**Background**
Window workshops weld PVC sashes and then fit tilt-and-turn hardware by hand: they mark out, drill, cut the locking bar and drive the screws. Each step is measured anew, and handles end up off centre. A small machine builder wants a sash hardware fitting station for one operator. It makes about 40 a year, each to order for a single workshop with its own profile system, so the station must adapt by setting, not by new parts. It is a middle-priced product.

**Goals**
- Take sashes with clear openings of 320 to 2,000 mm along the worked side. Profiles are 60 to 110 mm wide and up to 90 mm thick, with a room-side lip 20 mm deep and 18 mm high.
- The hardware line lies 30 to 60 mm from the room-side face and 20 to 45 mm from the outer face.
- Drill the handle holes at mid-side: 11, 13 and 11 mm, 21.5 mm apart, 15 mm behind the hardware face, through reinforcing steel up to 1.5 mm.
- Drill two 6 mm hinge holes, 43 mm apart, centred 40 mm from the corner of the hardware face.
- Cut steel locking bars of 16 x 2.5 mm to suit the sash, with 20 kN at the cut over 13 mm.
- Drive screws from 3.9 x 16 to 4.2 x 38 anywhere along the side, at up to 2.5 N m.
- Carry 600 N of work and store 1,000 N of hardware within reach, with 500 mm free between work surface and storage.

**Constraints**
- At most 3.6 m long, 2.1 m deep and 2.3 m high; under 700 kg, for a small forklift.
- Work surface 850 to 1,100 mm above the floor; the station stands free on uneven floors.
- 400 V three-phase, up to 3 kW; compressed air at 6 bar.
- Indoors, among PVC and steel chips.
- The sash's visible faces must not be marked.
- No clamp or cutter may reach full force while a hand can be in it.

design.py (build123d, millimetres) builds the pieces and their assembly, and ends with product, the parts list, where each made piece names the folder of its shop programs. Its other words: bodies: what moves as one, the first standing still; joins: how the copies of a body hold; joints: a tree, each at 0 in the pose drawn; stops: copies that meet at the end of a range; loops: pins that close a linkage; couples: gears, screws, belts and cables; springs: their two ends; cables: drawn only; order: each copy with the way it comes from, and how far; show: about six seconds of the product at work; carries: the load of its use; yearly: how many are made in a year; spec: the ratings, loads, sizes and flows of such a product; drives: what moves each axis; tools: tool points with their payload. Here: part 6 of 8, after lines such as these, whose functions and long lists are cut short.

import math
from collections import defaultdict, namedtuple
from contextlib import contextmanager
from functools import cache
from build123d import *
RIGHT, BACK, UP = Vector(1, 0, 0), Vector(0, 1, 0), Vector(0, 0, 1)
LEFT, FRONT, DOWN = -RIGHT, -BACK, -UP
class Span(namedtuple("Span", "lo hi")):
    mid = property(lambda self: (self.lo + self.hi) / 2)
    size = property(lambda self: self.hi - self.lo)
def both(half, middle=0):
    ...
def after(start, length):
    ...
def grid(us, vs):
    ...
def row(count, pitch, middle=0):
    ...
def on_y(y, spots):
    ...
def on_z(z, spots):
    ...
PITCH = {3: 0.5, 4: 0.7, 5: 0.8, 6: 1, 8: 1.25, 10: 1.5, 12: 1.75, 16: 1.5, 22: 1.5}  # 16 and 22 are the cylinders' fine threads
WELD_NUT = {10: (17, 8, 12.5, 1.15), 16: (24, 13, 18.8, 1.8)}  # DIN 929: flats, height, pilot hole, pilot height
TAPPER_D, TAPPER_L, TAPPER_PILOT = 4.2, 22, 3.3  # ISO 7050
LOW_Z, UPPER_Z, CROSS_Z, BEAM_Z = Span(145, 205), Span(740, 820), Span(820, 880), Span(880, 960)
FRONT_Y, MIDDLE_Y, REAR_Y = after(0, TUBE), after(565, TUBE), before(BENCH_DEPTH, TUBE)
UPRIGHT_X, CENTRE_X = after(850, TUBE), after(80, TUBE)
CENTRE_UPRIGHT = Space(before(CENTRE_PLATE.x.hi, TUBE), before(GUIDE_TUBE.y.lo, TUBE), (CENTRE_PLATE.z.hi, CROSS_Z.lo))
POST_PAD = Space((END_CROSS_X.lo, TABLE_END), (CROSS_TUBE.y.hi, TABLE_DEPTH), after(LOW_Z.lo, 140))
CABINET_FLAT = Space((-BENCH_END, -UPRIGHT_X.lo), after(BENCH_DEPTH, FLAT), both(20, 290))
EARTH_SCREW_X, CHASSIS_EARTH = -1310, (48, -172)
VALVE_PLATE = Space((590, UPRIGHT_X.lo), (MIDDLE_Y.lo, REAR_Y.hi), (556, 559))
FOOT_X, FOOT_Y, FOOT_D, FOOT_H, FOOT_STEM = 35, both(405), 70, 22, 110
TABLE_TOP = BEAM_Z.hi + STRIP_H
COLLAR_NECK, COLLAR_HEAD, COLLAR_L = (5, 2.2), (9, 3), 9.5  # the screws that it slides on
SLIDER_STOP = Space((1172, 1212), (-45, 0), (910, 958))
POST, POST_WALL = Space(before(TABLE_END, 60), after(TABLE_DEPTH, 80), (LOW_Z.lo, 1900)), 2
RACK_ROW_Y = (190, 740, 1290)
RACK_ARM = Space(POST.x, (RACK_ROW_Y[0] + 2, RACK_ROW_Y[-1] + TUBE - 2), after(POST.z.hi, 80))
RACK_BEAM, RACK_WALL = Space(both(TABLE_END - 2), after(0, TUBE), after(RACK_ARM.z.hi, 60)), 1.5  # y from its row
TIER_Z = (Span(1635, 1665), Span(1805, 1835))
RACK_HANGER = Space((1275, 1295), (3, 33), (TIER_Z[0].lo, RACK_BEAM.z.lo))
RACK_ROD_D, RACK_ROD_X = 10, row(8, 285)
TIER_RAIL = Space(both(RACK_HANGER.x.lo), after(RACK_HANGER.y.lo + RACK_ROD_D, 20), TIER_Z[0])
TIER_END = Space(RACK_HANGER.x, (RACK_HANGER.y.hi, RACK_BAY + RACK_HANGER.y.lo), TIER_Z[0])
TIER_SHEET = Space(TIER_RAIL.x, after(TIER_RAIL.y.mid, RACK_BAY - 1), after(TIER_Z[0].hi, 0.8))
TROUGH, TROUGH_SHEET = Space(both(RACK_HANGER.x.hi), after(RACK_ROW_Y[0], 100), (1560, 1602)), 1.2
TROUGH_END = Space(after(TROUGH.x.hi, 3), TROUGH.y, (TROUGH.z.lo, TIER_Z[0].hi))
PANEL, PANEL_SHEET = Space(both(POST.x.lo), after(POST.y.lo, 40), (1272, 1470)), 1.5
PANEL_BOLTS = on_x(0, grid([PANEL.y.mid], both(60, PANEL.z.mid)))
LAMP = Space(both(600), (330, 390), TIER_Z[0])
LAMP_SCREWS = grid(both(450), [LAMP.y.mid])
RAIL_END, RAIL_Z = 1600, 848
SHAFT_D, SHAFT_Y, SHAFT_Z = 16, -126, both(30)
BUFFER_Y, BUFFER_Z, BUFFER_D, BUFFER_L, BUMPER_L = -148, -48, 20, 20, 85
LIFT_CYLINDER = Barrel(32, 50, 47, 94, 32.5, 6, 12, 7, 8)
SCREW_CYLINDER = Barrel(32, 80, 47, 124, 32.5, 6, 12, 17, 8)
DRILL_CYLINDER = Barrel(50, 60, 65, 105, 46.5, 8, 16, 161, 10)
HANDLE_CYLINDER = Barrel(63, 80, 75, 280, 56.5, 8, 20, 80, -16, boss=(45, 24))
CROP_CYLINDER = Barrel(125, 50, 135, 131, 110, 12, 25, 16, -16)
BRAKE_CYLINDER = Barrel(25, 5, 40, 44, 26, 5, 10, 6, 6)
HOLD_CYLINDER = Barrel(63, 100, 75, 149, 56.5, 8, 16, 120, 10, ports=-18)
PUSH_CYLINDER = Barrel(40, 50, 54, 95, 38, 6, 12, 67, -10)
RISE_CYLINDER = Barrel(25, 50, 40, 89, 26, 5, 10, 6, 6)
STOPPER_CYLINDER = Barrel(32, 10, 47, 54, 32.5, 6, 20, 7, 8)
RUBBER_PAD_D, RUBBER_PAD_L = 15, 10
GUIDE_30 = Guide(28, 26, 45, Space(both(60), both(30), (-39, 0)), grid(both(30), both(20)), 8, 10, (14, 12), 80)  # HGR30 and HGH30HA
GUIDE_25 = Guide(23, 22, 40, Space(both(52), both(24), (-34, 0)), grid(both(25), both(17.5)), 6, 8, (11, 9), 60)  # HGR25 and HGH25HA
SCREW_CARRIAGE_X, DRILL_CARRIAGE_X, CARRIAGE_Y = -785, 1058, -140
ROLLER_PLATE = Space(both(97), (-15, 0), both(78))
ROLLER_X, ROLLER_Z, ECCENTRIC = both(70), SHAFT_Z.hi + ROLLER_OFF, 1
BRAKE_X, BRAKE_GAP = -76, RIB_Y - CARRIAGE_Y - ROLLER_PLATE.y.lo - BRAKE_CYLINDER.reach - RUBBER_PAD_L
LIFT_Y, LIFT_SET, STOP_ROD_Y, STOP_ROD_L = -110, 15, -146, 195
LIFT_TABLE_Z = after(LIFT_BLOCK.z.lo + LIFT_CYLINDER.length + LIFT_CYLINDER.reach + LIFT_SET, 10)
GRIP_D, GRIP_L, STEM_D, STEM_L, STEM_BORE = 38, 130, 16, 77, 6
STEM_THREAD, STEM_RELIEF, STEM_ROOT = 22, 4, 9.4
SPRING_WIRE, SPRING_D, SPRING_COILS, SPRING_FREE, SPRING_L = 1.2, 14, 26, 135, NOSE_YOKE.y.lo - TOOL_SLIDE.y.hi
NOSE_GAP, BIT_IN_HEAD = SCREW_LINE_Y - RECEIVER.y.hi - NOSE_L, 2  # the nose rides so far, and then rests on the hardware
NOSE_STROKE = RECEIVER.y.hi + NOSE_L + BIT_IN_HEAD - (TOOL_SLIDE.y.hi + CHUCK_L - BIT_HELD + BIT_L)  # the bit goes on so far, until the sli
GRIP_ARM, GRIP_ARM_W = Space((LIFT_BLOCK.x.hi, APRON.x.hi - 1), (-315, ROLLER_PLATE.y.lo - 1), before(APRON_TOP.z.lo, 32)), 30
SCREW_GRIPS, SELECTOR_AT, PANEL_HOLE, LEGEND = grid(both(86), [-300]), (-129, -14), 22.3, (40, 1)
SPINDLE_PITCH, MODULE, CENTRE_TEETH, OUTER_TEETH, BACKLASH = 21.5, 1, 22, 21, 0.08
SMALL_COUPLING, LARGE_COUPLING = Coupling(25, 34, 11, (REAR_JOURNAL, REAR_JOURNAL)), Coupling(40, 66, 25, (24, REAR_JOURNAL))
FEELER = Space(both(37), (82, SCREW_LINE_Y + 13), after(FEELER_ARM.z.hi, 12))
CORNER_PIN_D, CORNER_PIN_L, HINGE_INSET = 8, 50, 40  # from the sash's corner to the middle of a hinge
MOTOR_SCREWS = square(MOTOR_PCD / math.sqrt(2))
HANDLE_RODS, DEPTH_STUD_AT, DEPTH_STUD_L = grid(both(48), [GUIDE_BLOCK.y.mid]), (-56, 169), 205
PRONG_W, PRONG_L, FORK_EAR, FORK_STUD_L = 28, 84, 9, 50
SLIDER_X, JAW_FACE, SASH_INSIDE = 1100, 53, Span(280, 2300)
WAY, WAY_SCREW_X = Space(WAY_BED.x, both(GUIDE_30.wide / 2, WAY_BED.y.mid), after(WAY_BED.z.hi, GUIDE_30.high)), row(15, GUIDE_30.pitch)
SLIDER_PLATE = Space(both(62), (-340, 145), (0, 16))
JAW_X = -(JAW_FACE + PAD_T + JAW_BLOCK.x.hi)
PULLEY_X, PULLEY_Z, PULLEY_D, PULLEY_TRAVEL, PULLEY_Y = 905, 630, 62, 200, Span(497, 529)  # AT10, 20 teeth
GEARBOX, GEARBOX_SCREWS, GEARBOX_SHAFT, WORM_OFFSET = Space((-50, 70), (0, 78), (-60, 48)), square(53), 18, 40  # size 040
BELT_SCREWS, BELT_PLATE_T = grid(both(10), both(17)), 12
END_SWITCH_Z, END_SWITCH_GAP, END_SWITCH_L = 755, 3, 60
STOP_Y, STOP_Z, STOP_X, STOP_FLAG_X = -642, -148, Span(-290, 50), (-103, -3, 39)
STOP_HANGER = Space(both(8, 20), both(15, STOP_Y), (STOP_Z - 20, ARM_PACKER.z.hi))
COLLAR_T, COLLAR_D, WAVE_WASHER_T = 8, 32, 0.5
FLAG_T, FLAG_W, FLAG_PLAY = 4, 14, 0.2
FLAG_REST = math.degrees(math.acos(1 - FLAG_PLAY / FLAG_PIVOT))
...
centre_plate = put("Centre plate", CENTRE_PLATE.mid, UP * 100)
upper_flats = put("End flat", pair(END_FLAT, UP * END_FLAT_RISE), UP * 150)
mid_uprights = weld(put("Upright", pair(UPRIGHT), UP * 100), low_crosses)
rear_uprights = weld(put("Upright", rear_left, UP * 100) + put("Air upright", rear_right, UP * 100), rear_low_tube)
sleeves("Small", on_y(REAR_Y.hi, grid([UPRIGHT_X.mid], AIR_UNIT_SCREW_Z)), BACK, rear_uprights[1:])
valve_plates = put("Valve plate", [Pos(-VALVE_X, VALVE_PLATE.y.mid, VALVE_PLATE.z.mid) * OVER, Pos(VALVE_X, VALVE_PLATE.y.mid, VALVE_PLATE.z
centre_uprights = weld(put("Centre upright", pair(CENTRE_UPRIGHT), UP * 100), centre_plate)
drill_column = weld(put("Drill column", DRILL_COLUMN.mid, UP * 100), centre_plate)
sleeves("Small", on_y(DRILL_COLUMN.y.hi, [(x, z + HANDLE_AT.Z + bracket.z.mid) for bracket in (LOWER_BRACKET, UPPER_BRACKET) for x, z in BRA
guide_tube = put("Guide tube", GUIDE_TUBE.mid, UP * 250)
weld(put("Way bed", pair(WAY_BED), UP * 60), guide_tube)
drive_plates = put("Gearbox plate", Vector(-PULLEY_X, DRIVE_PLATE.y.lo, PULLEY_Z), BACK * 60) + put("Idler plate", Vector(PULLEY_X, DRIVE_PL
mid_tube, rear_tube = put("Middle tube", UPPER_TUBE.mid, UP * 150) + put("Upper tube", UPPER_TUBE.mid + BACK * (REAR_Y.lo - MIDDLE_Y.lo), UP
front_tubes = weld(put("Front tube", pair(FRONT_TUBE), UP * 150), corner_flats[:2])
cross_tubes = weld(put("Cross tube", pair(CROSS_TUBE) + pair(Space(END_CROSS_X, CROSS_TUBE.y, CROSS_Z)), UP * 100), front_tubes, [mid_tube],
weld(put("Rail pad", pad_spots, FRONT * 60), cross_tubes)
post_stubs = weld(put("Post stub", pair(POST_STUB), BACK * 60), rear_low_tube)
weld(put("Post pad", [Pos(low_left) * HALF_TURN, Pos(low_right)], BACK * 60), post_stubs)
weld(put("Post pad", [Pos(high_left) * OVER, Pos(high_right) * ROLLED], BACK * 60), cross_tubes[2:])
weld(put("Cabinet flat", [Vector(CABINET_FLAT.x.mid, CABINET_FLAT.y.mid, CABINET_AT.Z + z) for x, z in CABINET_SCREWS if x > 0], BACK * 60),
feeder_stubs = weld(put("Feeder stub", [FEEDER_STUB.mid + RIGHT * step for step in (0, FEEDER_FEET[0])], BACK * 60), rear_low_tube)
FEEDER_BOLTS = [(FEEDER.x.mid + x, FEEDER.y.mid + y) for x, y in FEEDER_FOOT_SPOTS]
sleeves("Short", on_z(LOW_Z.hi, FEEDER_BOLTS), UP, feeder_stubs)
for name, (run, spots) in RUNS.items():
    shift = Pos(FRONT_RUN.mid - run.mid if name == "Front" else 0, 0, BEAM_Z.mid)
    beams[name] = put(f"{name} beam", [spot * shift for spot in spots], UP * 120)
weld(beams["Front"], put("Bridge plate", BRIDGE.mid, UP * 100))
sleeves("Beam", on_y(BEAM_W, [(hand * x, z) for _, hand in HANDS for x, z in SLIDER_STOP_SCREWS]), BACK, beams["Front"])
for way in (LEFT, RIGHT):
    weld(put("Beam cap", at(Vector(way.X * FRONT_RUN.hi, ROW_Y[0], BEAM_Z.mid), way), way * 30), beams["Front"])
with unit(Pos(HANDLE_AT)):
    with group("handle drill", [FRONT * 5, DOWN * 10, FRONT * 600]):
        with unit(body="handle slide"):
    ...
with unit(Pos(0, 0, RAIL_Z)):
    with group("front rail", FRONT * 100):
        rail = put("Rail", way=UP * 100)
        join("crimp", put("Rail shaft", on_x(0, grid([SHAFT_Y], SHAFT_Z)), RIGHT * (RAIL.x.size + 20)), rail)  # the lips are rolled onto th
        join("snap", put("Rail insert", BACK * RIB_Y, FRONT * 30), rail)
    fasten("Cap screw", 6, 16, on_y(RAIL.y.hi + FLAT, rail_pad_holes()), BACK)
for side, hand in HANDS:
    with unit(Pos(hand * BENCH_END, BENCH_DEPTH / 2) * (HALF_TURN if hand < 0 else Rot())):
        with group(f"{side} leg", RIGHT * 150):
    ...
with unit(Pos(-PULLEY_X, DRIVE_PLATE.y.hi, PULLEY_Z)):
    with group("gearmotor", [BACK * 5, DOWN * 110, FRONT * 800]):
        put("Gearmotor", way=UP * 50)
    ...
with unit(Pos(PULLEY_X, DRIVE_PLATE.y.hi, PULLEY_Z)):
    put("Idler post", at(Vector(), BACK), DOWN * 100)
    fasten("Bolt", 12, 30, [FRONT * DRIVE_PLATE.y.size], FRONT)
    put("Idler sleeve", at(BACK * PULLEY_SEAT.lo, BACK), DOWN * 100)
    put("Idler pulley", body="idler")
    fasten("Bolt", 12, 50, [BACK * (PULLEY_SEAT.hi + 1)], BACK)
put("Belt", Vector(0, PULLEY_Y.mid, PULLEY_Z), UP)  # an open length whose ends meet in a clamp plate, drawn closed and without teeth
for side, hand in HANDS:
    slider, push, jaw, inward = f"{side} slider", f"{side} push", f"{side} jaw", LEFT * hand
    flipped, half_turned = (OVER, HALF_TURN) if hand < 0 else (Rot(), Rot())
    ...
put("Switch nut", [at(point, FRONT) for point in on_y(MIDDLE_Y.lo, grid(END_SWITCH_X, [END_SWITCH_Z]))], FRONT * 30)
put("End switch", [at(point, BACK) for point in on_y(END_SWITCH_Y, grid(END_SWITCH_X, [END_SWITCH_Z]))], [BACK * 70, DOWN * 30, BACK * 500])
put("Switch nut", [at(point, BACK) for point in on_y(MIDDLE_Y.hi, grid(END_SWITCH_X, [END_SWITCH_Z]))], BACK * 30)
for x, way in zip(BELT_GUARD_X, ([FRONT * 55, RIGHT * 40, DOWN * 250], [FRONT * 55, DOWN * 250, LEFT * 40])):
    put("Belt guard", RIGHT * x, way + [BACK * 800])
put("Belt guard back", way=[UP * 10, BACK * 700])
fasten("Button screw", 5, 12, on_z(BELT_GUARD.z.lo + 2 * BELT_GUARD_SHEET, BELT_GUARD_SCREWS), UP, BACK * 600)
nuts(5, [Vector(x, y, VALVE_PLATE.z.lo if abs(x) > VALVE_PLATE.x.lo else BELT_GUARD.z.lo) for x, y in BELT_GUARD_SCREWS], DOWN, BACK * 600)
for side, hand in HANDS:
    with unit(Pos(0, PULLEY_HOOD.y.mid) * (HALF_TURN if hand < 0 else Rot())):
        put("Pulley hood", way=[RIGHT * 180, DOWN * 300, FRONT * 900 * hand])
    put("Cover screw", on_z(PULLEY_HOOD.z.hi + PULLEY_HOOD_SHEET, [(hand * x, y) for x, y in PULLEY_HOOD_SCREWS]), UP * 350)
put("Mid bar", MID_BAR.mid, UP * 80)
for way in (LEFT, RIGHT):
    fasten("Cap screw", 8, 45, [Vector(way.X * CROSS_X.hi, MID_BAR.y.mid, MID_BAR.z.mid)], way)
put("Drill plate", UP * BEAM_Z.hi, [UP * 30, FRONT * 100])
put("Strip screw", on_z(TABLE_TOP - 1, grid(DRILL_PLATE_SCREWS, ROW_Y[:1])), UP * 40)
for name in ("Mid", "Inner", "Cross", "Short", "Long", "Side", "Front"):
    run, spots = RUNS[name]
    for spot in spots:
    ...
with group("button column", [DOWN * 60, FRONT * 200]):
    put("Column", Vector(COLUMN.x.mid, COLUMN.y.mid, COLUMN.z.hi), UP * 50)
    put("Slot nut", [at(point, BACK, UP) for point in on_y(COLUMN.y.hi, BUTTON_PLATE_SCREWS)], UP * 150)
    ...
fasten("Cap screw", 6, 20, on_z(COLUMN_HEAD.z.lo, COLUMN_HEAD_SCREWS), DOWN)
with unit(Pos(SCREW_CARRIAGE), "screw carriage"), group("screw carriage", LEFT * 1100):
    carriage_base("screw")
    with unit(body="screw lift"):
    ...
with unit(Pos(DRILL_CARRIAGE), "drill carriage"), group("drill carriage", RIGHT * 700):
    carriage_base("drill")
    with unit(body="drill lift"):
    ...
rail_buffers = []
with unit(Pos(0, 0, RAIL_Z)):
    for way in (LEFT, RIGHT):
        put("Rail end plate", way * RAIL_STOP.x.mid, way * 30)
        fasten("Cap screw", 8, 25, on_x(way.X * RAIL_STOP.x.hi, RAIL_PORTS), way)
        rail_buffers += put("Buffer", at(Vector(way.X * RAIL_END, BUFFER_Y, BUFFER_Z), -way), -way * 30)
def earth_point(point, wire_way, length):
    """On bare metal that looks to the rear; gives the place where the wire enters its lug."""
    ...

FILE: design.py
# Valves, air unit, cabinet and feeder
for side, hand in HANDS:
    with unit(Pos(hand * VALVE_X, 0, 0)):
        put("Valve block", Vector(0, VALVE_BLOCK.y.mid, VALVE_BLOCK.z.hi), DOWN * 80)
        fasten("Cap screw", 5, 12, on_z(VALVE_PLATE.z.hi, VALVE_BLOCK_SCREWS), UP)
        with group(f"{side} valve cover", DOWN * 100):
            cover = put("Valve cover", VALVE_ORIGIN, UP * 50)
            for way in (LEFT, RIGHT):
                weld(put("Valve cover side", VALVE_ORIGIN + way * (VALVE_COVER.x.hi + VALVE_SHEET / 2), way * 20), cover)
            weld(put("Valve duct", Vector(-hand * VALVE_ENTRY[0], VALVE_DUCT.y.mid, VALVE_DUCT.z.hi), DOWN * 20), cover)
            put("Edge grommet", on_z(VALVE_COVER.z.lo, grid(both(VALVE_ENTRY[0]), VALVE_ENTRY[1:])), UP * 100)
        put("Cover screw", on_z(VALVE_PLATE.z.hi, VALVE_COVER_SCREWS), UP * 30)
put("Air unit", Vector(UPRIGHT_X.mid, REAR_Y.lo, sum(AIR_UNIT_SCREW_Z) / 2), FRONT * 80)
fasten("Cap screw", 8, 50, on_y(REAR_Y.hi, grid([UPRIGHT_X.mid], AIR_UNIT_SCREW_Z)), BACK)
with unit(Pos(CABINET_AT)):
    put("Cabinet", way=BACK * 300)
    fasten("Cap screw", 6, 8, on_y(CABINET_SHEET, CABINET_SCREWS), BACK)
    with group("chassis", BACK * 250):
        put("Chassis plate", way=UP * 50)
        din_rails = put("DIN rail", on_y(CHASSIS.y.hi, grid([0], DIN_Z)), BACK * 30)
        fasten("Button screw", 4, 8, on_y(CHASSIS.y.hi + 1, grid(DIN_SCREW_X, DIN_Z)), BACK)
        nuts(4, on_y(CHASSIS.y.lo, grid(DIN_SCREW_X, DIN_Z)), FRONT)
        CHASSIS_LUG = earth_point(on_y(CHASSIS.y.hi, [CHASSIS_EARTH])[0], RIGHT, 10)
        nuts(6, on_y(CHASSIS.y.lo, [CHASSIS_EARTH]), FRONT)
        for name, (*_, level, spots) in SWITCHGEAR.items():
            join("snap", put(name, on_y(CHASSIS.y.hi, grid(spots, [DIN_Z[level]])), BACK * 30), [din_rails[level]])
    fasten("Cap screw", 6, 12, on_y(CHASSIS.y.hi, CHASSIS_SCREWS), BACK)
    put("Cabinet door", BACK * CABINET.y.hi, BACK * 60)
BENCH_LUG = earth_point(Vector(EARTH_SCREW_X, CABINET_FLAT.y.hi, CABINET_FLAT.z.mid), UP, 8)
put("Feeder", Vector(FEEDER.x.mid, FEEDER.y.mid, FEEDER.z.lo), BACK * 400)
fasten("Bolt", 10, 70, on_z(LOW_Z.lo, FEEDER_BOLTS), DOWN)

# Posts and rack
for (side, hand), post_at, arm_at in zip(HANDS, pair(POST), pair(RACK_ARM)):
    with group(f"{side} post", BACK * 150):
        arm = put("Rack arm", arm_at, UP * 50)
        post = weld(put("Post", post_at, DOWN * 50), arm)
        weld(put("Rack gusset", Vector(post_at.X, POST.y.lo, POST.z.hi), FRONT * 30), arm, post)
        sleeves("Long", on_z(RACK_ARM.z.hi, [(x, y) for x, y in RACK_BOLTS if x * hand > 0]), UP, arm)
        sleeves("Long", on_y(POST.y.hi, grid([post_at.X], POST_BOLT_Z)), BACK, post)
        sleeves("Short", [point + RIGHT * hand * POST.x.hi for point in PANEL_BOLTS], RIGHT * hand, post)
        for way in (FRONT, BACK):
            weld(put("Arm cap", at(arm_at + way * RACK_ARM.y.size / 2, way), way * 20), arm)
    fasten("Bolt", 10, 100, on_y(POST.y.hi, grid([post_at.X], POST_BOLT_Z)), BACK)
    nuts(10, on_y(POST_PAD.y.lo, grid([post_at.X], POST_BOLT_Z)), FRONT)
with group("cross panel", BACK * 120):
    panel = put("Cross panel", Vector(0, PANEL.y.lo, PANEL.z.mid), UP * 50)
    for way in (LEFT, RIGHT):
        weld(put("Panel end", PANEL.mid + way * (PANEL.x.hi - PANEL_SHEET), way * 20), panel)
for way in (LEFT, RIGHT):
    fasten("Bolt", 10, 80, [point + way * POST.x.hi for point in PANEL_BOLTS], way)
    nuts(10, [point + way * (PANEL.x.hi - 2 * PANEL_SHEET) for point in PANEL_BOLTS], -way)
with group("rack", UP * 450):  # its thin sheets are TIG welded, the rest MIG
    hangers = put("Rack hanger", [spot for y in RACK_ROW_Y for spot in pair(RACK_HANGER, BACK * y)], UP * 50)
    rails = []
    for tier, rows in zip(TIER_Z, (RACK_ROW_Y, RACK_ROW_Y[:2])):
        rise = UP * (tier.lo - TIER_Z[0].lo)
        tier_rails = put("Tier rail", [TIER_RAIL.mid + rise + BACK * y for y in rows], UP * 400)
        weld(hangers[: 2 * len(rows)], tier_rails)
        for k, y in enumerate(rows[:-1]):
            weld(put("Tier end", pair(TIER_END, rise + BACK * y), UP * 400), hangers[2 * k : 2 * k + 2], hangers[2 * k + 2 : 2 * k + 4])
            weld(put("Tier sheet", TIER_SHEET.mid + rise + BACK * y, UP * 400), tier_rails[k : k + 1], tier_rails[k + 1 : k + 2])
        rails.append(tier_rails)
    for k, y in enumerate(RACK_ROW_Y):
        rods = put("Rack rod", on_z(RACK_HANGER.z.mid, grid(RACK_ROD_X, [y + RACK_HANGER.y.lo + RACK_ROD_D / 2])), UP * 400)
        rack_beam = put("Rack beam", RACK_BEAM.mid + BACK * y, UP * 50)
        weld(rods, rack_beam, *[tier[k : k + 1] for tier in rails if tier[k : k + 1]])
        weld(hangers[2 * k : 2 * k + 2], rack_beam)
        sleeves("Short", on_z(RACK_BEAM.z.hi, RACK_BOLTS[k :: len(RACK_ROW_Y)]), UP, rack_beam)
        for way in (LEFT, RIGHT):
            weld(put("Rack beam cap", at(RACK_BEAM.mid + BACK * y + way * RACK_BEAM.x.hi, way), way * 20), rack_beam)
    trough_ends = weld(put("Trough end", pair(TROUGH_END), DOWN * 60), hangers[:2])
    weld(trough_ends, put("Trough", Vector(0, TROUGH.y.mid, TROUGH.z.lo), DOWN * 60))
    put("Lamp", Vector(0, LAMP.y.mid, LAMP.z.hi), DOWN * 100)
    fasten("Button screw", 5, 10, on_z(TIER_SHEET.z.hi, LAMP_SCREWS), UP)
fasten("Bolt", 10, 150, on_z(RACK_BEAM.z.hi, RACK_BOLTS), UP)
for side, hand in HANDS:
    nuts(10, on_z(RACK_ARM.z.lo, [(x, y) for x, y in RACK_BOLTS if x * hand > 0]), DOWN, RIGHT * 100 * hand)

# Pedals and work
for (side, hand), x in zip(HANDS, PEDAL_X):
    with unit(Pos(x, PEDAL_Y)):
        put("Pedal guard", way=FRONT * 300)
        put("Treadle", body=f"{side} treadle")
SASH_WAY = Vector(0, -1, 1)
put("Sash", Vector(0, SASH.y.mid, TABLE_TOP), SASH_WAY * 400, "sash")


# ---------------------------------------------------------------- pieces

CREAM, BLUE, GREEN = "#e6e3d3 paint", "#4c8fb3 paint", "#2fa055 plastic"
STEEL, SHEET, ALUMINIUM, SHAFTING = "mild steel S235", "steel DC01", "aluminium 6061-T6", "hardened shaft steel"
MADE = {
    (STEEL, CREAM): "Low tube, Low cross tube, Corner flat, End flat, Centre plate, Upright, Air upright, Centre upright, Drill column, Upper tube, Middle tube, Front tube, Guide tube, Way bed, Cross tube, "
    "Rail pad, Post stub, Post pad, Cabinet flat, Feeder stub, Valve plate, Gearbox plate, Idler plate, Front beam, Long beam, Short beam, Mid beam, Side beam, Cross beam, Inner beam, "
    "Small sleeve, Short sleeve, Long sleeve, Beam sleeve, Bridge plate, Post, Rack arm, Rack beam, Rack hanger, Rack rod, Tier rail, Tier end, Trough end, Panel end, Rack gusset, Apron top, Conduit plate, Button plate",
    (SHEET, CREAM): "Beam cap, Arm cap, Rack beam cap, Tier sheet, Trough, Cross panel, Hood, Hood side, Left apron, Right apron, Cropper cover, Cropper cover end, Coupling guard, Outer shelf, Inner shelf, Slug plate, Slug chute, Slug cap",
    (SHEET, "dark grey paint"): "Belt guard, Belt guard back, Pulley hood",
    (SHEET, BLUE): "Leg face, Leg inner wall, Leg outer wall, Valve cover, Valve cover side, Valve duct",
    (STEEL, BLUE): "Leg sole",
    ("HDPE", GREEN): "Front strip, Long strip, Short strip, Mid strip, Side strip, Cross strip, Inner strip",
    ("PVC", "#1f8a35 plastic"): "Rail insert",
    ("aluminium 6063-T6", "aluminium"): "Rail, Mid bar, Column",
    (ALUMINIUM, "aluminium"): "Rail end plate, Roller plate, Lift block, Lift shelf, Screw table, End block, Tool slide, Feed block, Head plate, Motor holder, Motor plate, Case plate, "
    "Cheek, Guide block, Lower bracket, Upper bracket, Slider plate, Link shim, Belt bar, Arm spacer, Cropper hanger, Column head, Gauge block, Jaw riser, Hold guide, Grip arm, "
    "Rod yoke, Nose yoke, Saddle, Push bracket, Jaw upright, Rise shelf, Jaw arm, Stopper seat, Arm packer",
    (ALUMINIUM, "black paint"): "Laser post, Feeler pad, Slider stop",
    ("aluminium 7075-T6", "aluminium"): "Gear case, Gear lid",
    (SHAFTING, "chrome"): "Rail shaft, Lift rod, Feed rod, Drill rod, Handle rod, Hold rod, Stop rod, Gauge rod, Long pad rod, Nose rod",
    (STEEL, "zinc steel"): "Jaw block, Left belt link, Right belt link, Link flange, Carrier arm, Short carrier arm, Stop arm, Stopper post, Cropper flange, Drill table, Feeler arm, Idler post, Hold plate",
    (STEEL, "blackened steel"): "Fork, Nose arm, Stop hanger, Stop flag, Handle flag, Flag collar, Gauge link",
    ("steel C45", "blackened steel"): "Roller stud, Eccentric stud, Receiver, Cropper body, Cropper lid",
    ("spring steel", "steel"): "Nose spring",
    ("alloy steel 42CrMo4", "blackened steel"): "Cropper lever, Pusher, Grip stem",
    ("tool steel O1", "blackened steel"): "Punch, Die",
    ("case-hardening steel 16MnCr5", "steel"): "Outer spindle, Centre spindle, Drive pinion",
    ("acetal (POM)", "black plastic"): "Grip, Wear pad",
    ("acetal (POM)", "white plastic"): "Drill plate, Jaw pad, Stopper cap, Fork pad, Feeler tip, Corner pin",
    ("galvanised steel DX51D", "zinc steel"): "Chassis plate",
}
pieces = {name: {"folder": name.lower().replace(" ", "_"), "material": material, "finish": finish} for (material, finish), names in MADE.items() for name in names.split(", ")}


def buy(name, what, finish, grams=None, threads=None, **more):
    pieces[name] = {"bought": what, "finish": finish, **({"grams": grams} if grams else {}), **({"threads": threads} if threads else {}), **more}


HERE = [Vector()]
for name, what, kind, grams in (
    ("Lift", "compact air cylinder ISO 21287, 32 x 50, with reed switches and pilot check valve", LIFT_CYLINDER, (330, 90)),
    ("Screw", "compact air cylinder ISO 21287, 32 x 80, long rod, with reed switches", SCREW_CYLINDER, (420, 120)),
    ("Drill", "compact air cylinder ISO 21287, 50 x 60, long rod, with reed switches", DRILL_CYLINDER, (700, 420)),
    ("Handle", "hydro-pneumatic feed cylinder ISO 15552, 63 x 80, long rod, with reed switches", HANDLE_CYLINDER, (3600, 900)),
    ("Crop", "compact air cylinder 125 x 50, with reed switches", CROP_CYLINDER, (3500, 1050)),
    ("Brake", "compact air cylinder ISO 21287, 25 x 5, with reed switches", BRAKE_CYLINDER, (150, 30)),
    ("Hold", "compact air cylinder ISO 21287, 63 x 100, long rod, with reed switches", HOLD_CYLINDER, (1250, 520)),
    ("Push", "compact air cylinder ISO 21287, 40 x 50, long rod, with reed switches and pilot check valve", PUSH_CYLINDER, (440, 170)),
    ("Rise", "compact air cylinder ISO 21287, 25 x 50, with reed switches and pilot check valve", RISE_CYLINDER, (250, 55)),
    ("Stopper", "stopper air cylinder 32 x 10, rod 20 for side loads to 1000 N, with reed switches", STOPPER_CYLINDER, (240, 120)),
):
    buy(f"{name} cylinder", what, "aluminium", grams[0], cylinder_threads(kind))
    buy(f"{name} piston", what, "chrome", grams[1], piston_threads(kind))
for what, parts in {
    "round air cylinder ISO 6432, 20 x 125, with reed switches": [("Gauge cylinder", "stainless steel", 260, thread(True, 22, HERE, DOWN, 20)), ("Gauge piston", "chrome", 80, thread(True, 8, [UP * GAUGE_ROD_END], DOWN, 20))],
    "air screwdriver 6 bar 2360 rpm 3 N m: vane motor, planetary gear, clutch and magnetic 1/4 inch chuck": [("Screwdriver", "dark grey paint", 800), ("Chuck", "steel", 65)],
    "air motor 6 bar 2500 rpm 1.5 N m with planetary gear, left-hand": [("Drill motor", "steel", 1000), ("Drill motor shaft", "steel", 37)],
    "three-phase motor IEC 90 B14, 400 V 1.1 kW 900 rpm 3 A": [("Handle motor", "#7f9c62 paint", 15000, thread(False, 8, on_z(0, MOTOR_SCREWS), DOWN, 18)), ("Handle motor shaft", "steel", 530)],
    "three-phase brake motor 400 V 0.25 kW 0.8 A with worm gear 040, 20:1, 70 rpm, and torque limiter set to 26 N m": [("Gearmotor", "#6d7173 paint", 8200, thread(False, 6, on_y(0, GEARBOX_SCREWS), BACK, 14)), ("Gearmotor shaft", "steel", 320)],
    "linear guide HGR30 x 1200 with ball block HGH30HA": [("Way", "steel", 5360), ("Ball block", "steel", 1160, block_threads(GUIDE_30))],
    "linear guide HGR30 x 200 with ball block HGH30HA": [("Push way", "steel", 890), ("Push block", "steel", 1160, block_threads(GUIDE_30))],
    "linear guide HGR25 x 160 with ball block HGH25HA": [("Rise way", "steel", 510), ("Rise block", "steel", 690, block_threads(GUIDE_25))],
    "track roller bearing LFR5204-16, sealed": [("Roller inner ring", "steel", 60), ("Roller", "steel", 170)],
    "toothed idler pulley AT10, 20 teeth, on sealed bearings": [("Idler sleeve", "steel", 80), ("Idler pulley", "aluminium", 240)],
    "foot switch 24 V with guard and return spring": [("Pedal guard", "#cfcbbb paint", 1150), ("Treadle", "black plastic", 120)],
    "steel enclosure 400 x 500 x 200 IP54 with door, glands and isolator handle": [("Cabinet", CREAM, 6000, thread(False, 6, on_y(CHASSIS.y.lo, CHASSIS_SCREWS), FRONT, 12)), ("Cabinet door", CREAM, 2300)],
}.items():
    for name, *rest in parts:
        buy(name, what, *rest)
for name, (what, _, _, _, grams, *_) in SWITCHGEAR.items():
    buy(name, what, "light grey plastic", grams, material="PA6")
for name, colour in (("Green button", "#35b26b"), ("Red button", "#d23a35"), ("Yellow button", "#f2ad25")):
    buy(name, "lit push button 22 mm 24 V", f"{colour} plastic", 35, thread(True, 22, HERE, DOWN, 30))
buy("Stop button", "emergency stop button 22 mm 24 V, latching, two channels", "#e2452d plastic", 55, thread(True, 22, HERE, DOWN, 30))
buy("Selector", "selector switch 22 mm 24 V", "black plastic", 40, thread(True, 22, HERE, DOWN, 30))
buy("Legend plate", "blank legend plate 40 x 40 for a 22 mm switch", "aluminium", 3)
buy("Selector nut", "panel nut M22x1.5", "black plastic", 4, thread(False, 22, HERE, UP, 5))
buy("Left button box", "control box, three 22 mm holes", "#34322f plastic", 220, box_threads(LEFT_BOX, LEFT_BUTTON_X))
buy("Right button box", "control box, four 22 mm holes", "#34322f plastic", 290, box_threads(RIGHT_BOX, RIGHT_BUTTON_X))
buy("Grip button", "push button M12 24 V", "dark grey plastic", 6, thread(True, 12, HERE, DOWN, 16))
buy("Laser", "line laser module 24 V, class 2", "black paint", 20)
buy("Blower", "blow nozzle M10 with push-in fitting", "brass", 20, thread(True, 10, HERE, DOWN, FEELER.z.size))
buy("Conduit gland", "conduit gland M25", "grey plastic", 30, [{"male": True, "d": 25, "pitch": 1.5, "from": [0, 0, 0], "to": [0, 0, -18]}])
buy("Gland nut", "gland nut M25x1.5", "grey plastic", 4, [{"male": False, "d": 25, "pitch": 1.5, "from": [0, 0, 0], "to": [0, 0, 6]}])
buy("Cable clip", "P-clip DIN 3016, 14, rubber lined", "zinc steel", 9)
buy("Edge grommet", "edge protector for 1.5 sheet, 300 long", "black rubber", 4, material="rubber EPDM")
buy("Lock washer", "serrated lock washer DIN 6798 A6.4", "zinc steel", 0.4)
buy("Earth lug", "ring cable lug M6, 2.5 mm2, for the earth wire", "tin", 1.5, material="copper")
buy("End switch", "inductive sensor M12x1 x 60, 24 V, range 4", "nickel", 30, thread(True, 12, HERE, UP, END_SWITCH_L, 1))
buy("Switch nut", "sensor nut M12x1", "nickel", 4, thread(False, 12, HERE, UP, 4, 1))
buy("Valve block", "valve terminal 24 V, ten 5/2 solenoid valves, with flow and pressure regulators and sensor inputs", "aluminium", 1200, thread(False, 5, on_z(0, [(x, 0) for x, _ in VALVE_BLOCK_SCREWS]), DOWN, 14))
buy("Air unit", "air service unit G1/2, 3000 l/min: dump valve 24 V, filter regulator, oiler", "light grey plastic", 1200, thread(False, 8, on_y(0, grid([0], both(20))), FRONT, 14))
buy("Feeder", "automatic screw feeder 230 V 100 W with blow valve and 24 V trigger input, screws 3.9 x 16 to 4.2 x 38", "#8a7355 paint", 24500, thread(False, 10, on_z(LOW_Z.hi - FEEDER.z.lo, FEEDER_FOOT_SPOTS), UP, 14))
buy("Lamp", "batten lamp 230 V 36 W", "white plastic", 900, thread(False, 5, on_z(0, [(x, 0) for x, _ in LAMP_SCREWS]), DOWN, 12))
buy("DIN rail", f"DIN rail TH 35-7.5 x {DIN_L}", "zinc steel", 100)
buy("Belt", "toothed belt AT10 x 25, polyurethane with steel cords", "#d8d2b8 plastic", 600, material="TPU")

buy("Belt plate", "toothed clamp plate for belt AT10 x 25", "aluminium", 90, thread(False, 5, on_z(0, BELT_SCREWS), DOWN, BELT_PLATE_T))
buy("Drive pulley", "toothed pulley AT10, 20 teeth, bore 18 with keyway", "aluminium", 230, thread(False, 6, [Vector(0, PULLEY_SEAT.mid, PULLEY_D / 2)], DOWN, 19))
buy("Small coupling", "jaw coupling 25 x 34, bores 10", "aluminium", 35, coupling_threads(SMALL_COUPLING))
buy("Large coupling", "jaw coupling size 19, steel hubs, keyed bores 24 and 10", BLUE, 480, coupling_threads(LARGE_COUPLING))
buy("Nosepiece", "screw feeder nosepiece with two hardened, sprung jaws, for screws 3.9 to 4.2", "blackened steel", 22)
buy("Bit magnet", "MAGNET 6x5", "nickel")
buy("Bit", "screwdriver bit PH2 x 190, body 8, 1/4 inch shank", "steel", 68)
buy("Handle centre drill", "HSS drill 13, shank 8 with flat, right hand", "steel", 60)
buy("Handle side drill", "HSS drill 11, shank 8 with flat, left hand", "steel", 45)
buy("Hinge drill", "HSS drill 6, shank 8 with flat, right hand", "steel", 20)
buy("Bush", "sintered bronze bush 16 x 20 x 25", "bronze", material="sintered bronze")
buy("Big bush", "sintered bronze bush 20 x 25 x 30", "bronze", material="sintered bronze")
buy("Bit bush", "sintered bronze bush 8 x 12 x 16", "bronze", material="sintered bronze")
buy("Nose bush", "sintered bronze bush 10 x 14 x 20", "bronze", material="sintered bronze")
buy("Lever bush", "bronze bush 14 x 18 x 25", "bronze", material="phosphor bronze")
buy("Rear needle bearing", "needle bearing HK1012-RS, sealed", "steel", 5)
buy("Front needle bearing", "needle bearing HK1412", "steel", 11)
buy("Thrust bearing", "thrust ball bearing F10-18M", "steel", 5)
buy("Lip seal", "lip seal G14x20x3", "black rubber", material="rubber NBR")
buy("Sealing cap", "sealing cap 20 x 3", "black rubber", material="rubber NBR")
buy("Roller shim", "support washer DIN 988 20 x 28 x 2.5", "steel", 6)
buy("Buffer", "rubber buffer 20 x 20 with stud M6", "black rubber", 12, thread(True, 6, HERE, DOWN, 8))
buy("Rubber pad", "rubber buffer 15 x 10 with stud M6", "black rubber", 6, thread(True, 6, HERE, DOWN, 10))
buy("Grease nipple", "grease nipple DIN 71412 A M6", "zinc steel", 3, thread(True, 6, HERE, DOWN, 5.5))
buy("Nose washer", "large washer ISO 7093 6.4 x 18", "zinc steel", 3)
buy("Wave washer", "DIN137 M5", "blackened steel")
buy("Bumper", "shock absorber 20 x 85 with stud M6", "zinc steel", 110, thread(True, 6, HERE, DOWN, 10))
buy("Foot", "levelling foot M16 x 110, base 70", "chrome", 480, thread(True, 16, [UP * (FOOT_H + FOOT_STEM)], DOWN, FOOT_STEM - 10, 2))
buy("Leg nut", "weld nut DIN 929 M10", "steel", 10, thread(False, 10, [UP * 8], DOWN, 8 + WELD_NUT[10][3]), material=STEEL)
buy("Foot nut", "weld nut DIN 929 M16", "steel", 29, thread(False, 16, [UP * 13], DOWN, 13 + WELD_NUT[16][3], 2), material=STEEL)
buy("Slot nut", "slot nut 8, M6", "zinc steel", 11, thread(False, 6, [DOWN * 0.8], DOWN, 6))
buy("Strip screw", "countersunk tapping screw ISO 7050 ST4.2 x 22", "zinc steel", 2, [{"male": True, "d": TAPPER_D, "pitch": -1.4, "from": [0, 0, -3], "to": [0, 0, -TAPPER_L]}])
buy("Collar screw", "shoulder tapping screw ST4.2 x 9.5, head 9", "zinc steel", 2, [{"male": True, "d": TAPPER_D, "pitch": -1.4, "from": [0, 0, 0], "to": [0, 0, -COLLAR_L]}])
buy("Cover screw", "TAPPING 4.2x9.5", "zinc steel")
buy("Stem nut", "ISO4032 M12", "zinc steel")
buy("Lock nut", "ISO4035 M8", "zinc steel")
buy("Pad nut", "ISO4035 M6", "zinc steel")
buy("Flag nut", "ISO4035 M5", "zinc steel")
buy("Dome nut", "DIN1587 M10", "zinc steel")
buy("Knurled nut", "DIN466 M8", "blackened steel")
buy("Stop stud", f"ROD M8x{STOP_ROD_L}", "zinc steel")
buy("Depth stud", f"ROD M8x{DEPTH_STUD_L}", "zinc steel")
buy("Fork stud", f"ROD M10x{FORK_STUD_L}", "zinc steel")
buy("Die dowel", "hardened dowel ISO 8734 6 x 28", "steel", 6)
buy("Case dowel", "ISO2338 4x20", "steel")
buy("Pad rod", "ISO2338 8x60", "steel")
buy("Column pin", "ISO2338 8x20", "steel")
buy("Spindle key", "parallel key DIN 6885 A 3 x 3 x 14", "steel", 1)
buy("Pin core", "ISO2338 5x45", "steel")
buy("Pivot pin", "hardened dowel ISO 8734 14 x 45", "steel", 54)
buy("Sash", "welded PVC window sash 1170 x 610", "white plastic", 7000, prop=True)
pieces["Grip stem"]["threads"] = thread(True, 12, [DOWN * STEM_THREAD], UP, STEM_THREAD - STEM_RELIEF) + thread(True, 12, [UP * (STEM_L + STEM_THREAD)], DOWN, STEM_THREAD - STEM_RELIEF)
pieces["Grip"]["threads"] = thread(False, 12, HERE, UP, STEM_THREAD + 4) + thread(False, 12, [UP * GRIP_L], DOWN, 18)
for table in ("Screw table", "Drill table"):
    pieces[table]["threads"] = thread(False, 8, on_z(LIFT_TABLE_Z.hi, [(0, STOP_ROD_Y)]), DOWN, LIFT_TABLE_Z.size)
pieces["Grip arm"]["threads"] = thread(False, 12, on_z(GRIP_ARM.z.size / 2, SCREW_GRIPS[1:]), DOWN, GRIP_ARM.z.size)
pieces["Gauge link"]["threads"] = thread(False, 8, [UP * (GAUGE_RAM_Z - GAUGE_ROD_Z)], RIGHT, COLLAR_T)
pieces.update(fasteners)

# ---------------------------------------------------------------- axes

joints, drives, couples, stops, loops = [], [], [], [], []
BAR = 0.6  # N/mm2 of air


def joint(name, kind, on, moves, point, axis, span=None, **more):
    joints.append({"name": name, "type": kind, "on": on, "moves": moves, "at": point_of(point), "axis": way_of(axis), **({"range": list(span)} if span else {}), **more})


def copy_in(body, piece):
    return next(copy for copy in bodies[body] if copy.rpartition("-")[0] == piece)


def air_axis(name, on, moves, piece, bore, span, axis, speed, share=1, meets=None, **more):
    """share: of the line's pressure, as its regulator is set; meets: the two that end its stroke early."""
    by = [copy_in(on, f"{piece} cylinder"), copy_in(moves, f"{piece} piston")]
    force = math.floor(BAR * math.pi * bore**2 / 40) * 10
    joints.append({"name": name, "type": "slide", "on": on, "moves": moves, "at": list(where(by[0])), "axis": list(axis), "range": list(span), **more})
    drives.append({"joint": name, "by": by, "rated": share * force, "peak": force, "speed": speed})
    stops.extend({"joint": name, "at": end, "between": two} for end, two in zip(span, (by, meets or by)))


def spindles(name, on, motor, centre_piece, axis, torque, peak, rpm):
    centre = copy_in(f"{name} centre", centre_piece)
    joint(f"{name} spindle", "hinge", on, f"{name} centre", where(centre), axis)
    drives.append({"joint": f"{name} spindle", "by": [f"{motor}-1", f"{motor} shaft-1"], "rated": torque, "peak": peak, "speed": 6 * rpm})
    for side, _ in HANDS:
        body = f"{name} {side} spindle"
        joint(body, "hinge", on, body, where(copy_in(body, "Outer spindle")), axis)
        couples.append({"follows": body, "drive": f"{name} spindle", "ratio": -CENTRE_TEETH / OUTER_TEETH, "between": [copy_in(body, "Outer spindle"), centre]})


PARKED = RAIL_END - BUFFER_L - ROLLER_PLATE.x.hi
APART = ROLLER_PLATE.x.size + BUMPER_L
TRAVEL = {"screw": Span(-PARKED - SCREW_CARRIAGE_X, PARKED - APART - SCREW_CARRIAGE_X), "drill": Span(APART - PARKED - DRILL_CARRIAGE_X, PARKED - DRILL_CARRIAGE_X)}
for tool, x, clear in (("screw", SCREW_CARRIAGE_X, {"drill travel": TRAVEL["drill"].hi}), ("drill", DRILL_CARRIAGE_X, {"screw travel": TRAVEL["screw"].lo})):
    carriage = f"{tool} carriage"
    joint(f"{tool} travel", "slide", "frame", carriage, Vector(x, SHAFT_Y, RAIL_Z), RIGHT, TRAVEL[tool], after=clear)
    for k, (offset, z) in enumerate(grid(ROLLER_X, both(ROLLER_Z))):
        body = f"{tool} roller {k + 1}"
        joint(body, "hinge", carriage, body, Vector(x + offset, SHAFT_Y, RAIL_Z + z), BACK)
        couples.append({"follows": body, "drive": f"{tool} travel", "between": [copy_in(body, "Roller"), f"Rail shaft-{1 + (z > 0)}"], "friction": True})
    air_axis(f"{tool} brake", carriage, f"{tool} brake", "Brake", BRAKE_CYLINDER.bore, (0, BRAKE_GAP), BACK, 50, meets=["Rail insert-1", copy_in(f"{tool} brake", "Rubber pad")])

# The screwdriver rises until the height nut meets the shelf; the hinge drill is pulled down, at 2 bar, until its feeler bolt stands on the sash
LIFT = after(-LIFT_SET, LIFT_CYLINDER.stroke)
NUT_TURNS = Span(-360 * LIFT.hi / PITCH[8], 0)
JAMMED = bodies["height lock nut"] + bodies["height nut"]
joint("height lock", "screw", "screw lift", "height lock nut", where(JAMMED[0]), UP, NUT_TURNS, pitch=PITCH[8], holds_by=JAMMED)
joint("height setting", "screw", "screw lift", "height nut", where(JAMMED[1]), UP, NUT_TURNS, pitch=PITCH[8], holds_by=JAMMED, after={"height lock": NUT_TURNS.lo})
air_axis("screw height", "screw carriage", "screw lift", "Lift", LIFT_CYLINDER.bore, LIFT, UP, 80, after={"height lock": NUT_TURNS.lo, "height setting": NUT_TURNS.lo})
air_axis("drill height", "drill carriage", "drill lift", "Lift", LIFT_CYLINDER.bore, LIFT, UP, 80)
stops += [
    {"joint": "screw travel", "at": TRAVEL["screw"].lo, "between": ["Roller plate-1", rail_buffers[0]]},
    {"joint": "screw travel", "at": TRAVEL["screw"].hi, "between": ["Bumper-1", "Roller plate-2"]},
    {"joint": "drill travel", "at": TRAVEL["drill"].lo, "between": ["Roller plate-2", "Bumper-1"]},
    {"joint": "drill travel", "at": TRAVEL["drill"].hi, "between": ["Roller plate-2", rail_buffers[1]]},
]
air_axis("screw feed", "screw lift", "screw slide", "Screw", SCREW_CYLINDER.bore, (0, SCREW_CYLINDER.stroke), BACK, 150)

# The nose rides forward with the feed until it rests on the hardware; the bit then goes on through it, against the springs
joint("nose", "slide", "screw slide", "nose", where("Nose rod-1"), BACK, (-NOSE_STROKE, 0), after={"screw feed": NOSE_GAP + NOSE_STROKE})
stops += [
    {"joint": "nose", "at": 0, "between": ["Nose washer-1", "Tool slide-1"]},
    {"joint": "nose", "at": -NOSE_STROKE, "between": [copy_in("nose", "Bolt M6x60"), "Tool slide-1"]},
]
springs = [{"copy": copy, "from": ["screw slide", list(where(copy))], "to": ["nose", list(where(copy) + BACK * SPRING_L)]} for copy in nose_springs]
joint("bit", "hinge", "screw slide", "bit", where("Chuck-1"), BACK)
drives.append({"joint": "bit", "by": ["Screwdriver-1", "Chuck-1"], "rated": 3, "peak": 4, "speed": 6 * 2360})
air_axis("drill feed", "drill lift", "drill slide", "Drill", DRILL_CYLINDER.bore, (0, DRILL_CYLINDER.stroke), BACK, 40, share=0.5)
spindles("hinge", "drill slide", "Drill motor", "Drive pinion", FRONT, 1.5, 2.2, 2500)
for side, _ in HANDS:
    pin = copy_in(f"{side} corner pin", "Corner pin")
    joint(f"{side} corner pin", "slide", "drill lift", f"{side} corner pin", where(pin), UP, (0, CORNER_PIN_L), comes_out=True)
    stops.append({"joint": f"{side} corner pin", "at": 0, "between": [pin, "Feeler pad-1"]})
air_axis("handle feed", "frame", "handle slide", "Handle", HANDLE_CYLINDER.bore, (0, HANDLE_CYLINDER.stroke), UP, 25, share=0.75)
spindles("handle", "handle slide", "Handle motor", "Centre spindle", UP, 11.7, 23, 900)
air_axis("hold-down", "frame", "hold-down", "Hold", math.sqrt(HOLD_CYLINDER.bore**2 - HOLD_CYLINDER.rod**2), (0, HOLD_CYLINDER.stroke), DOWN, 100)
air_axis("handle stop", "frame", "handle stop", "Gauge", GAUGE_BARREL[0] - 2, (-GAUGE_STROKE, 0), RIGHT, 200)

# The sliders count inward; the belt's upper run takes the left one, its lower run the right one.
# They move only while the left pedal is held. The inverter limits the belt's pull to 150 N while they run, and the outer pair of switches slows them to 30 mm/s.
# Only when they stand at the sash and both green buttons are pressed does it raise the pull to the torque limiter's 820 N, 410 N a jaw; the motor's brake then holds them.
INWARD = Span(SLIDER_X - (SLIDER_STOP.x.lo - BUFFER_L - JAW_X - STOPPER_CYLINDER.side / 2), SLIDER_X - (CENTRE_UPRIGHT.x.hi + RUBBER_PAD_L + SLIDER_PLATE.x.hi))
BELT_RATIO = PULLEY_TRAVEL / 360
joint("centring", "hinge", "frame", "drive pulley", Vector(-PULLEY_X, PULLEY_Y.mid, PULLEY_Z), BACK, [end / BELT_RATIO for end in INWARD])
drives.append({"joint": "centring", "by": ["Gearmotor-1", "Gearmotor shaft-1"], "rated": 26, "peak": 26, "speed": 6 * 70, "brake": True})
joint("idler", "hinge", "frame", "idler", Vector(PULLEY_X, PULLEY_Y.mid, PULLEY_Z), BACK)
couples.append({"follows": "idler", "drive": "centring", "between": ["Idler pulley-1", "Drive pulley-1"], "belt": "Belt-1"})
for side, hand in HANDS:
    slider = f"{side} slider"
    joint(slider, "slide", "frame", slider, Vector(hand * SLIDER_X, WAY.y.mid, WAY.z.hi), LEFT * hand, INWARD)
    couples.append({"follows": slider, "drive": "centring", "ratio": BELT_RATIO, "between": [copy_in(slider, "Belt plate"), "Drive pulley-1"], "belt": "Belt-1"})
    stops += [
        {"joint": slider, "at": INWARD.lo, "between": [copy_in(slider, "Stopper cylinder"), f"Buffer-{1 + (hand > 0)}"]},
        {"joint": slider, "at": INWARD.hi, "between": [copy_in(slider, "Rubber pad"), centre_uprights[hand > 0]]},
    ]
    air_axis(f"{side} front stop", slider, f"{side} front stop", "Stopper", STOPPER_CYLINDER.bore, (0, STOPPER_CYLINDER.stroke), UP, 100)
    air_axis(f"{side} push", slider, f"{side} push", "Push", PUSH_CYLINDER.bore, (0, PUSH_CYLINDER.stroke), FRONT, 100)
    air_axis(f"{side} jaw lift", f"{side} push", f"{side} jaw", "Rise", RISE_CYLINDER.bore, (0, RISE_CYLINDER.stroke), UP, 100)
    treadle = f"{side} treadle"
    joint(f"{side} pedal", "hinge", "frame", treadle, where(bodies[treadle][0]) + TREADLE_PIVOT, RIGHT, (0, TREADLE_SWING), holds_by=[bodies[treadle][0], f"Pedal guard-{1 + (hand > 0)}"])  # the switch's own spring holds it up

# With its set screw loose, a collar turns on its rod and slides as far as its neighbours, or off the end; its flag is flipped by hand
FLAG_ROOM = Span(-FLAG_T - WAVE_WASHER_T - 5, 16 - FLAG_T - WAVE_WASHER_T)  # from the head of its screw to the tip
for name, on, rod, x, room, off_end, (_, heel), axis in (
    ("length flag 1", "right slider", "Stop rod-1", STOP_FLAG_X[0], (STOP_X.lo - FLAG_ROOM.size, STOP_FLAG_X[1] + FLAG_ROOM.lo), True, LENGTH_FLAG, RIGHT),
    ("length flag 2", "right slider", "Stop rod-1", STOP_FLAG_X[1], (STOP_FLAG_X[0] + FLAG_ROOM.hi, STOP_HANGER.x.lo), False, LENGTH_FLAG, RIGHT),
    ("length flag 3", "right slider", "Stop rod-1", STOP_FLAG_X[2], (STOP_HANGER.x.hi, STOP_X.hi + FLAG_ROOM.size), True, LENGTH_FLAG, RIGHT),
    ("handle flag", "handle stop", "Gauge rod-1", GAUGE_FLAG_X, (GAUGE_LINK_X + COLLAR_T, GAUGE_ROD_X.hi + FLAG_ROOM.size), True, HANDLE_FLAG, LEFT),
):
    slide, blade = [room[0] - FLAG_ROOM.lo - x, room[1] - FLAG_ROOM.hi - x], bodies[f"{name} blade"][0]
    joint(name, "turn-slide", on, name, where(bodies[name][0]), RIGHT, holds_by=[copy_in(name, "Set screw M5x6"), rod], range={"slide": slide, "turn": [-180, 180]}, comes_out=off_end)
    joint(f"{name} flip", "hinge", name, f"{name} blade", where(blade), axis, (-FLAG_REST, heel + FLAG_REST), holds_by=[copy_in(name, "Wave washer"), blade])
    stops += [{"joint": f"{name} flip", "at": end, "between": [blade, rod]} for end in (-FLAG_REST, heel + FLAG_REST)]

air_axis("crop", "left slider", "cropper ram", "Crop", CROP_CYLINDER.bore, (0, CROP_CYLINDER.stroke), RIGHT, 60)
joint("cropper lever", "hinge", "left slider", "cropper lever", where("Cropper lever-1"), DOWN, (0, 2 * LEVER_SWING))
joint("punch", "slide", "left slider", "punch", where("Punch-1") + BACK * PUNCH_NOTCH_Y, FRONT, (0, PUNCH_STROKE))
with unit(places["Cropper lever"][0]):
    loops.append({"between": ["cropper ram", "cropper lever"], "type": "slot", "at": point_of(BACK * LEVER_LONG), "axis": list(UP), "along": list(BACK)})
    loops.append({"between": ["punch", "cropper lever"], "type": "slot", "at": point_of(RIGHT * LEVER_SHORT), "axis": list(UP), "along": list(RIGHT)})
joint("sash", "slide", "frame", "sash", SASH.mid, SASH_WAY.normalized(), (0, 550), loose=True)

# ---------------------------------------------------------------- cables, conduits and air lines

CONDUIT, AIR, LEAD, WRAP, COIL, EARTH = "#5d6365 plastic", "#2f62c4 plastic", "black rubber", "#6f8796 plastic", "#2a8fc4 plastic", "#9bb52a plastic"
COIL_R, COIL_PITCH, TIE, TIE_D = 28, 44, "#e9e7df plastic", 3
cables = []


def cable(d, finish, *runs):
    """Each run is a body and the corners that it holds; the cable rounds the corners off."""
    corners = [(body, Vector(point_of(Vector(*corner)))) for body, *spots in runs for corner in spots]
    legs, through = list(zip(corners, corners[1:])), []
    for k, ((body, start), (next_body, end)) in enumerate(legs):
        way = [round(part, 3) for part in (end - start).normalized()]
        if k == 0:
            through.append([body, list(start), way])
        if k == len(legs) - 1:
            through.append([next_body, list(end), way])
        elif k and body == next_body:
            through.append([body, list((start + end) / 2), way])
    cables.append({"d": d, "finish": finish, "through": through})


def tie(pair, k):
    """A cable tie round two conduits, at the k-th point of their ways."""
    (body, here, way), (_, there, _) = (conduit["through"][k] for conduit in pair)
    here, there, way, r = Vector(here), Vector(there), Vector(way), (pair[0]["d"] + TIE_D) / 2
    up = way.cross(there - here).normalized()
    out = up.cross(way)
    cable(TIE_D, TIE, (body, here + up * r, there + (up + out) * r, there + (out - up) * r, here - (up + out) * r, here + (up - out) * r, here + up * r))


def coil(x, y, start, turns, hand):
    """The corners of a spiral hose that falls (hand -1) or rises (1) from the height start."""
    ring_of_four = [(COIL_R, COIL_R), (-COIL_R, COIL_R), (-COIL_R, -COIL_R), (COIL_R, -COIL_R)]
    return [(x + u, y + v, start + hand * k * COIL_PITCH / 4) for k, (u, v) in enumerate(ring_of_four * turns)]


# Supply rails
#   400 V 3~ with N and PE, 16 A: mains cord 5 x 2.5, terminal strip, isolator
#   Earth: a wire each from the terminal strip to chassis, door and bench; motors, feeder and lamp by a core of their cables
#   230 V 6 A: circuit breaker 1 to the power supply, circuit breaker 2 to the screw feeder and the lamp (3 x 1 each)
#   24 V DC 5 A: power supply to controller and expansion, safety relay, contactor coils, valves, switches and laser, by the signal strip
#   Air 6 bar, 1500 l/min at the peak (hinge drill 500, screwdriver 400, feeder and blower 300) and 250 on average: supply hose, air unit, 12 mm trunk to both valve terminals
# Motors
#   Handle motor, 3 A: motor breaker 1 and contactor 2, cable 4 x 1.5
#   Centring motor, 0.8 A: motor breaker 2 and the inverter, screened cable 7 x 1; two of its cores lift the brake from the inverter's relay
#   Screwdriver: left valve terminal, 8 mm tube in the left conduits; hinge drill motor: right valve terminal, 10 mm tube in the right conduit
#   Screw feeder: after each screw, when the feed is back, a controller output pulses its trigger input (4 x 0.5), and it blows the next one
# Cylinders: a controller output and a valve each, two tubes, and two reed switches whose leads run with the tubes to controller inputs; a front stop shares its jaw lift's valve
#   Left terminal: screw brake, height and feed (left conduits); left push with its pressure, jaw lift and cropper (thin conduit and spiral hoses); handle feed and stop (left loop)
#   Right terminal: drill brake, height and feed, blower (right conduit); right push with its pressure, and jaw lift (slider loop); hold-down and its pressure (right loop)
#   The hold-down comes down at 0.7 bar, and gets the full pressure only while both green buttons are pressed
#   The push cylinders do the same before it, and their check valves keep the pressure; the handle feed is regulated to 4.5 bar
# Inputs: buttons and selector by the control cable, pedals by their cords, grip buttons and the carriage's selector by the conduits, end switches by the left terminal
#   56 of 64: reed switches 32, buttons 5, selectors 2, grip buttons 4, pedals 2, end switches 4, safety relay, inverter 2, motor breakers 2, feeder, air pressure
# Outputs, 33 of 36: valves 20, contactor 2, inverter 4, feeder, laser, button lamps 5, dump valve
# Stop: both channels of the stop button reach the safety relay by the control cable; it drops contactor 1, which feeds all motors, and the dump valve
# Cables are tied to the frame every 300; those ties, the reed switches' leads and what runs inside a conduit or wrap are not drawn

# In the cabinet, from device to device and from the terminal strip to the glands
with unit(Pos(CABINET_AT + BACK * CHASSIS.y.hi)):
    terminals = [(x, 0.7 * deep, DIN_Z[level] + 11 + high / 4) for _, _, high, deep, _, level, spots in SWITCHGEAR.values() for x in spots]
    for (x0, y0, z0), (x1, y1, z1) in zip(terminals[-1:] + terminals, terminals):
        cable(4, LEAD, ("frame", (x0 + 4, y0, z0), (x0 + 4, 150, z0), (x1 - 4, 150, z1), (x1 - 4, y1, z1)))
STRIP_AT, SIGNAL_AT = (CABINET_AT + Vector(SWITCHGEAR[name][-1][0], CHASSIS.y.hi + 20, DIN_Z[2] - SWITCHGEAR[name][2] / 2) for name in ("Terminal strip", "Signal strip"))
SIGNAL_GLANDS = (3, 4, 7, 9, 10, 11)


def from_gland(k, d, finish, *corners, then=()):
    """The sheath ends in the gland; its cores go on to a terminal strip."""
    x, y, floor = CABINET_AT + Vector(*CABINET_GLANDS[k], CABINET.z.lo)
    strip, level = (SIGNAL_AT if k in SIGNAL_GLANDS else STRIP_AT) + RIGHT * row(len(CABINET_GLANDS), 6)[k], floor + 58 - 3 * k
    cable(4, LEAD, ("frame", strip, (strip.X, strip.Y, level), (x, y, level), (x, y, floor + 10)))
    cable(d, finish, ("frame", (x, y, floor + 10), (x, y, floor - 10), (x, y, floor - 130), *corners), *then)


def box_entry(box):
    return [(box.x.mid, box.y.lo + BOX_GLAND_Y, box.z.lo + rise) for rise in (-110, -20, 16)]


# Lamp, centring motor, handle motor, left valves, control cable, mains cord, feeder, right valves, the feeder's trigger
from_gland(0, 7, LEAD, (-1270, 1195, 110), (-1316, 1195, 170), (-1316, 1195, 420), (-1316, 1195, 1450), (-1316, 1195, 1560), (-1250, 1195, 1628), (-1260, 1100, 1628), (-1260, 740, 1628), (-1260, 360, 1650), (-900, 360, 1650), (LAMP.x.lo - 20, LAMP.y.mid, LAMP.z.mid))
from_gland(1, 9, LEAD, (-1202, 912, 110), (-1202, 912, 226), (-1202, 800, 222), (-1100, 470, 230), (-1060, 457, 400), (-1060, 457, 478), (-968, 457, 478))
from_gland(2, 9, LEAD, (-1157, 912, 110), (-1157, 912, 232), (-1157, 800, 222), (-900, 740, 214), (-400, 500, 214), (-200, 150, 230), (-200, 140, 400), then=[("handle slide", (-130, 120, 594), (-46, 120, 594))])
from_gland(3, 12, LEAD, (-1060, 960, 70), (-800, 960, 90), (-724, 950, 300), (-724, 780, 380), (-724, 670, 400), (-724, 670, 515), (-724, 740, 515))
from_gland(4, 9, LEAD, (-1040, 920, 100), (-900, 920, 110), (-700, 910, 222), (-400, 800, 214), (100, 500, 216), (170, 200, 230), (RIGHT_BOX.x.mid, 40, 400), *box_entry(RIGHT_BOX))
from_gland(5, 12, LEAD, (-1022, 1040, 6), (-1022, 1200, 6), (-1022, 1330, 6))
from_gland(6, 7, LEAD, (-900, 960, 100), (-600, 905, 150), (-300, 900, 215), (600, 900, 215), (780, 980, 260), (FEEDER.x.lo, 980, 260))
from_gland(7, 16, CONDUIT, (-830, 990, 80), (-760, 960, 150), (-700, 900, 245), (-400, 868, 216), (90, 868, 230), (440, 868, 214), (640, 868, 230), (724, 800, 360), (724, 660, 370), (724, 660, 520), (724, 740, 520))
from_gland(11, 6, LEAD, (-860, 1010, 90), (-600, 918, 138), (-300, 912, 213), (600, 912, 213), (770, 1010, 280), (FEEDER.x.lo, 1010, 280))

cable(6, LEAD, ("frame", *box_entry(RIGHT_BOX)[::-1], (COLUMN.x.mid, -20, 520), *box_entry(LEFT_BOX)))
for box, buttons in ((LEFT_BOX, LEFT_BUTTON_X), (RIGHT_BOX, RIGHT_BUTTON_X)):
    for x, z in grid(buttons, both(5, box.z.mid + 1)):
        cable(1.5, LEAD, ("frame", box_entry(box)[-1], (box.x.mid, box.y.lo + 43, z), (x, box.y.lo + 43, z), (x, box.y.lo + 30, z)))
for k, x in enumerate(PEDAL_X):
    from_gland(9 + k, 6, LEAD, (-960, 1041, 4), (-900, 960, 4), (-500, 700, 4), (x - 120, 220, 4), (x - 60, 140, 4), (x, 80, 30), (x, PEDAL_Y + PEDAL_L, 30))
from_gland(8, 4, EARTH, (-1290, 1000, 110), (-1294, 960, 200), (EARTH_SCREW_X, 950, 350), BENCH_LUG + UP * 45, BENCH_LUG)
cable(3, EARTH, ("frame", STRIP_AT + RIGHT * 42, STRIP_AT + Vector(42, 0, -20), CHASSIS_LUG + RIGHT * 30, CHASSIS_LUG))
with unit(Pos(CABINET_AT)):
    start = STRIP_AT - CABINET_AT + RIGHT * 52
    cable(3, EARTH, ("frame", start, start + DOWN * 30, (100, 165, -175), (-100, 165, -175), (-150, 165, -175), (-150, CABINET.y.hi + 20 - CABINET_SHEET, -175)))
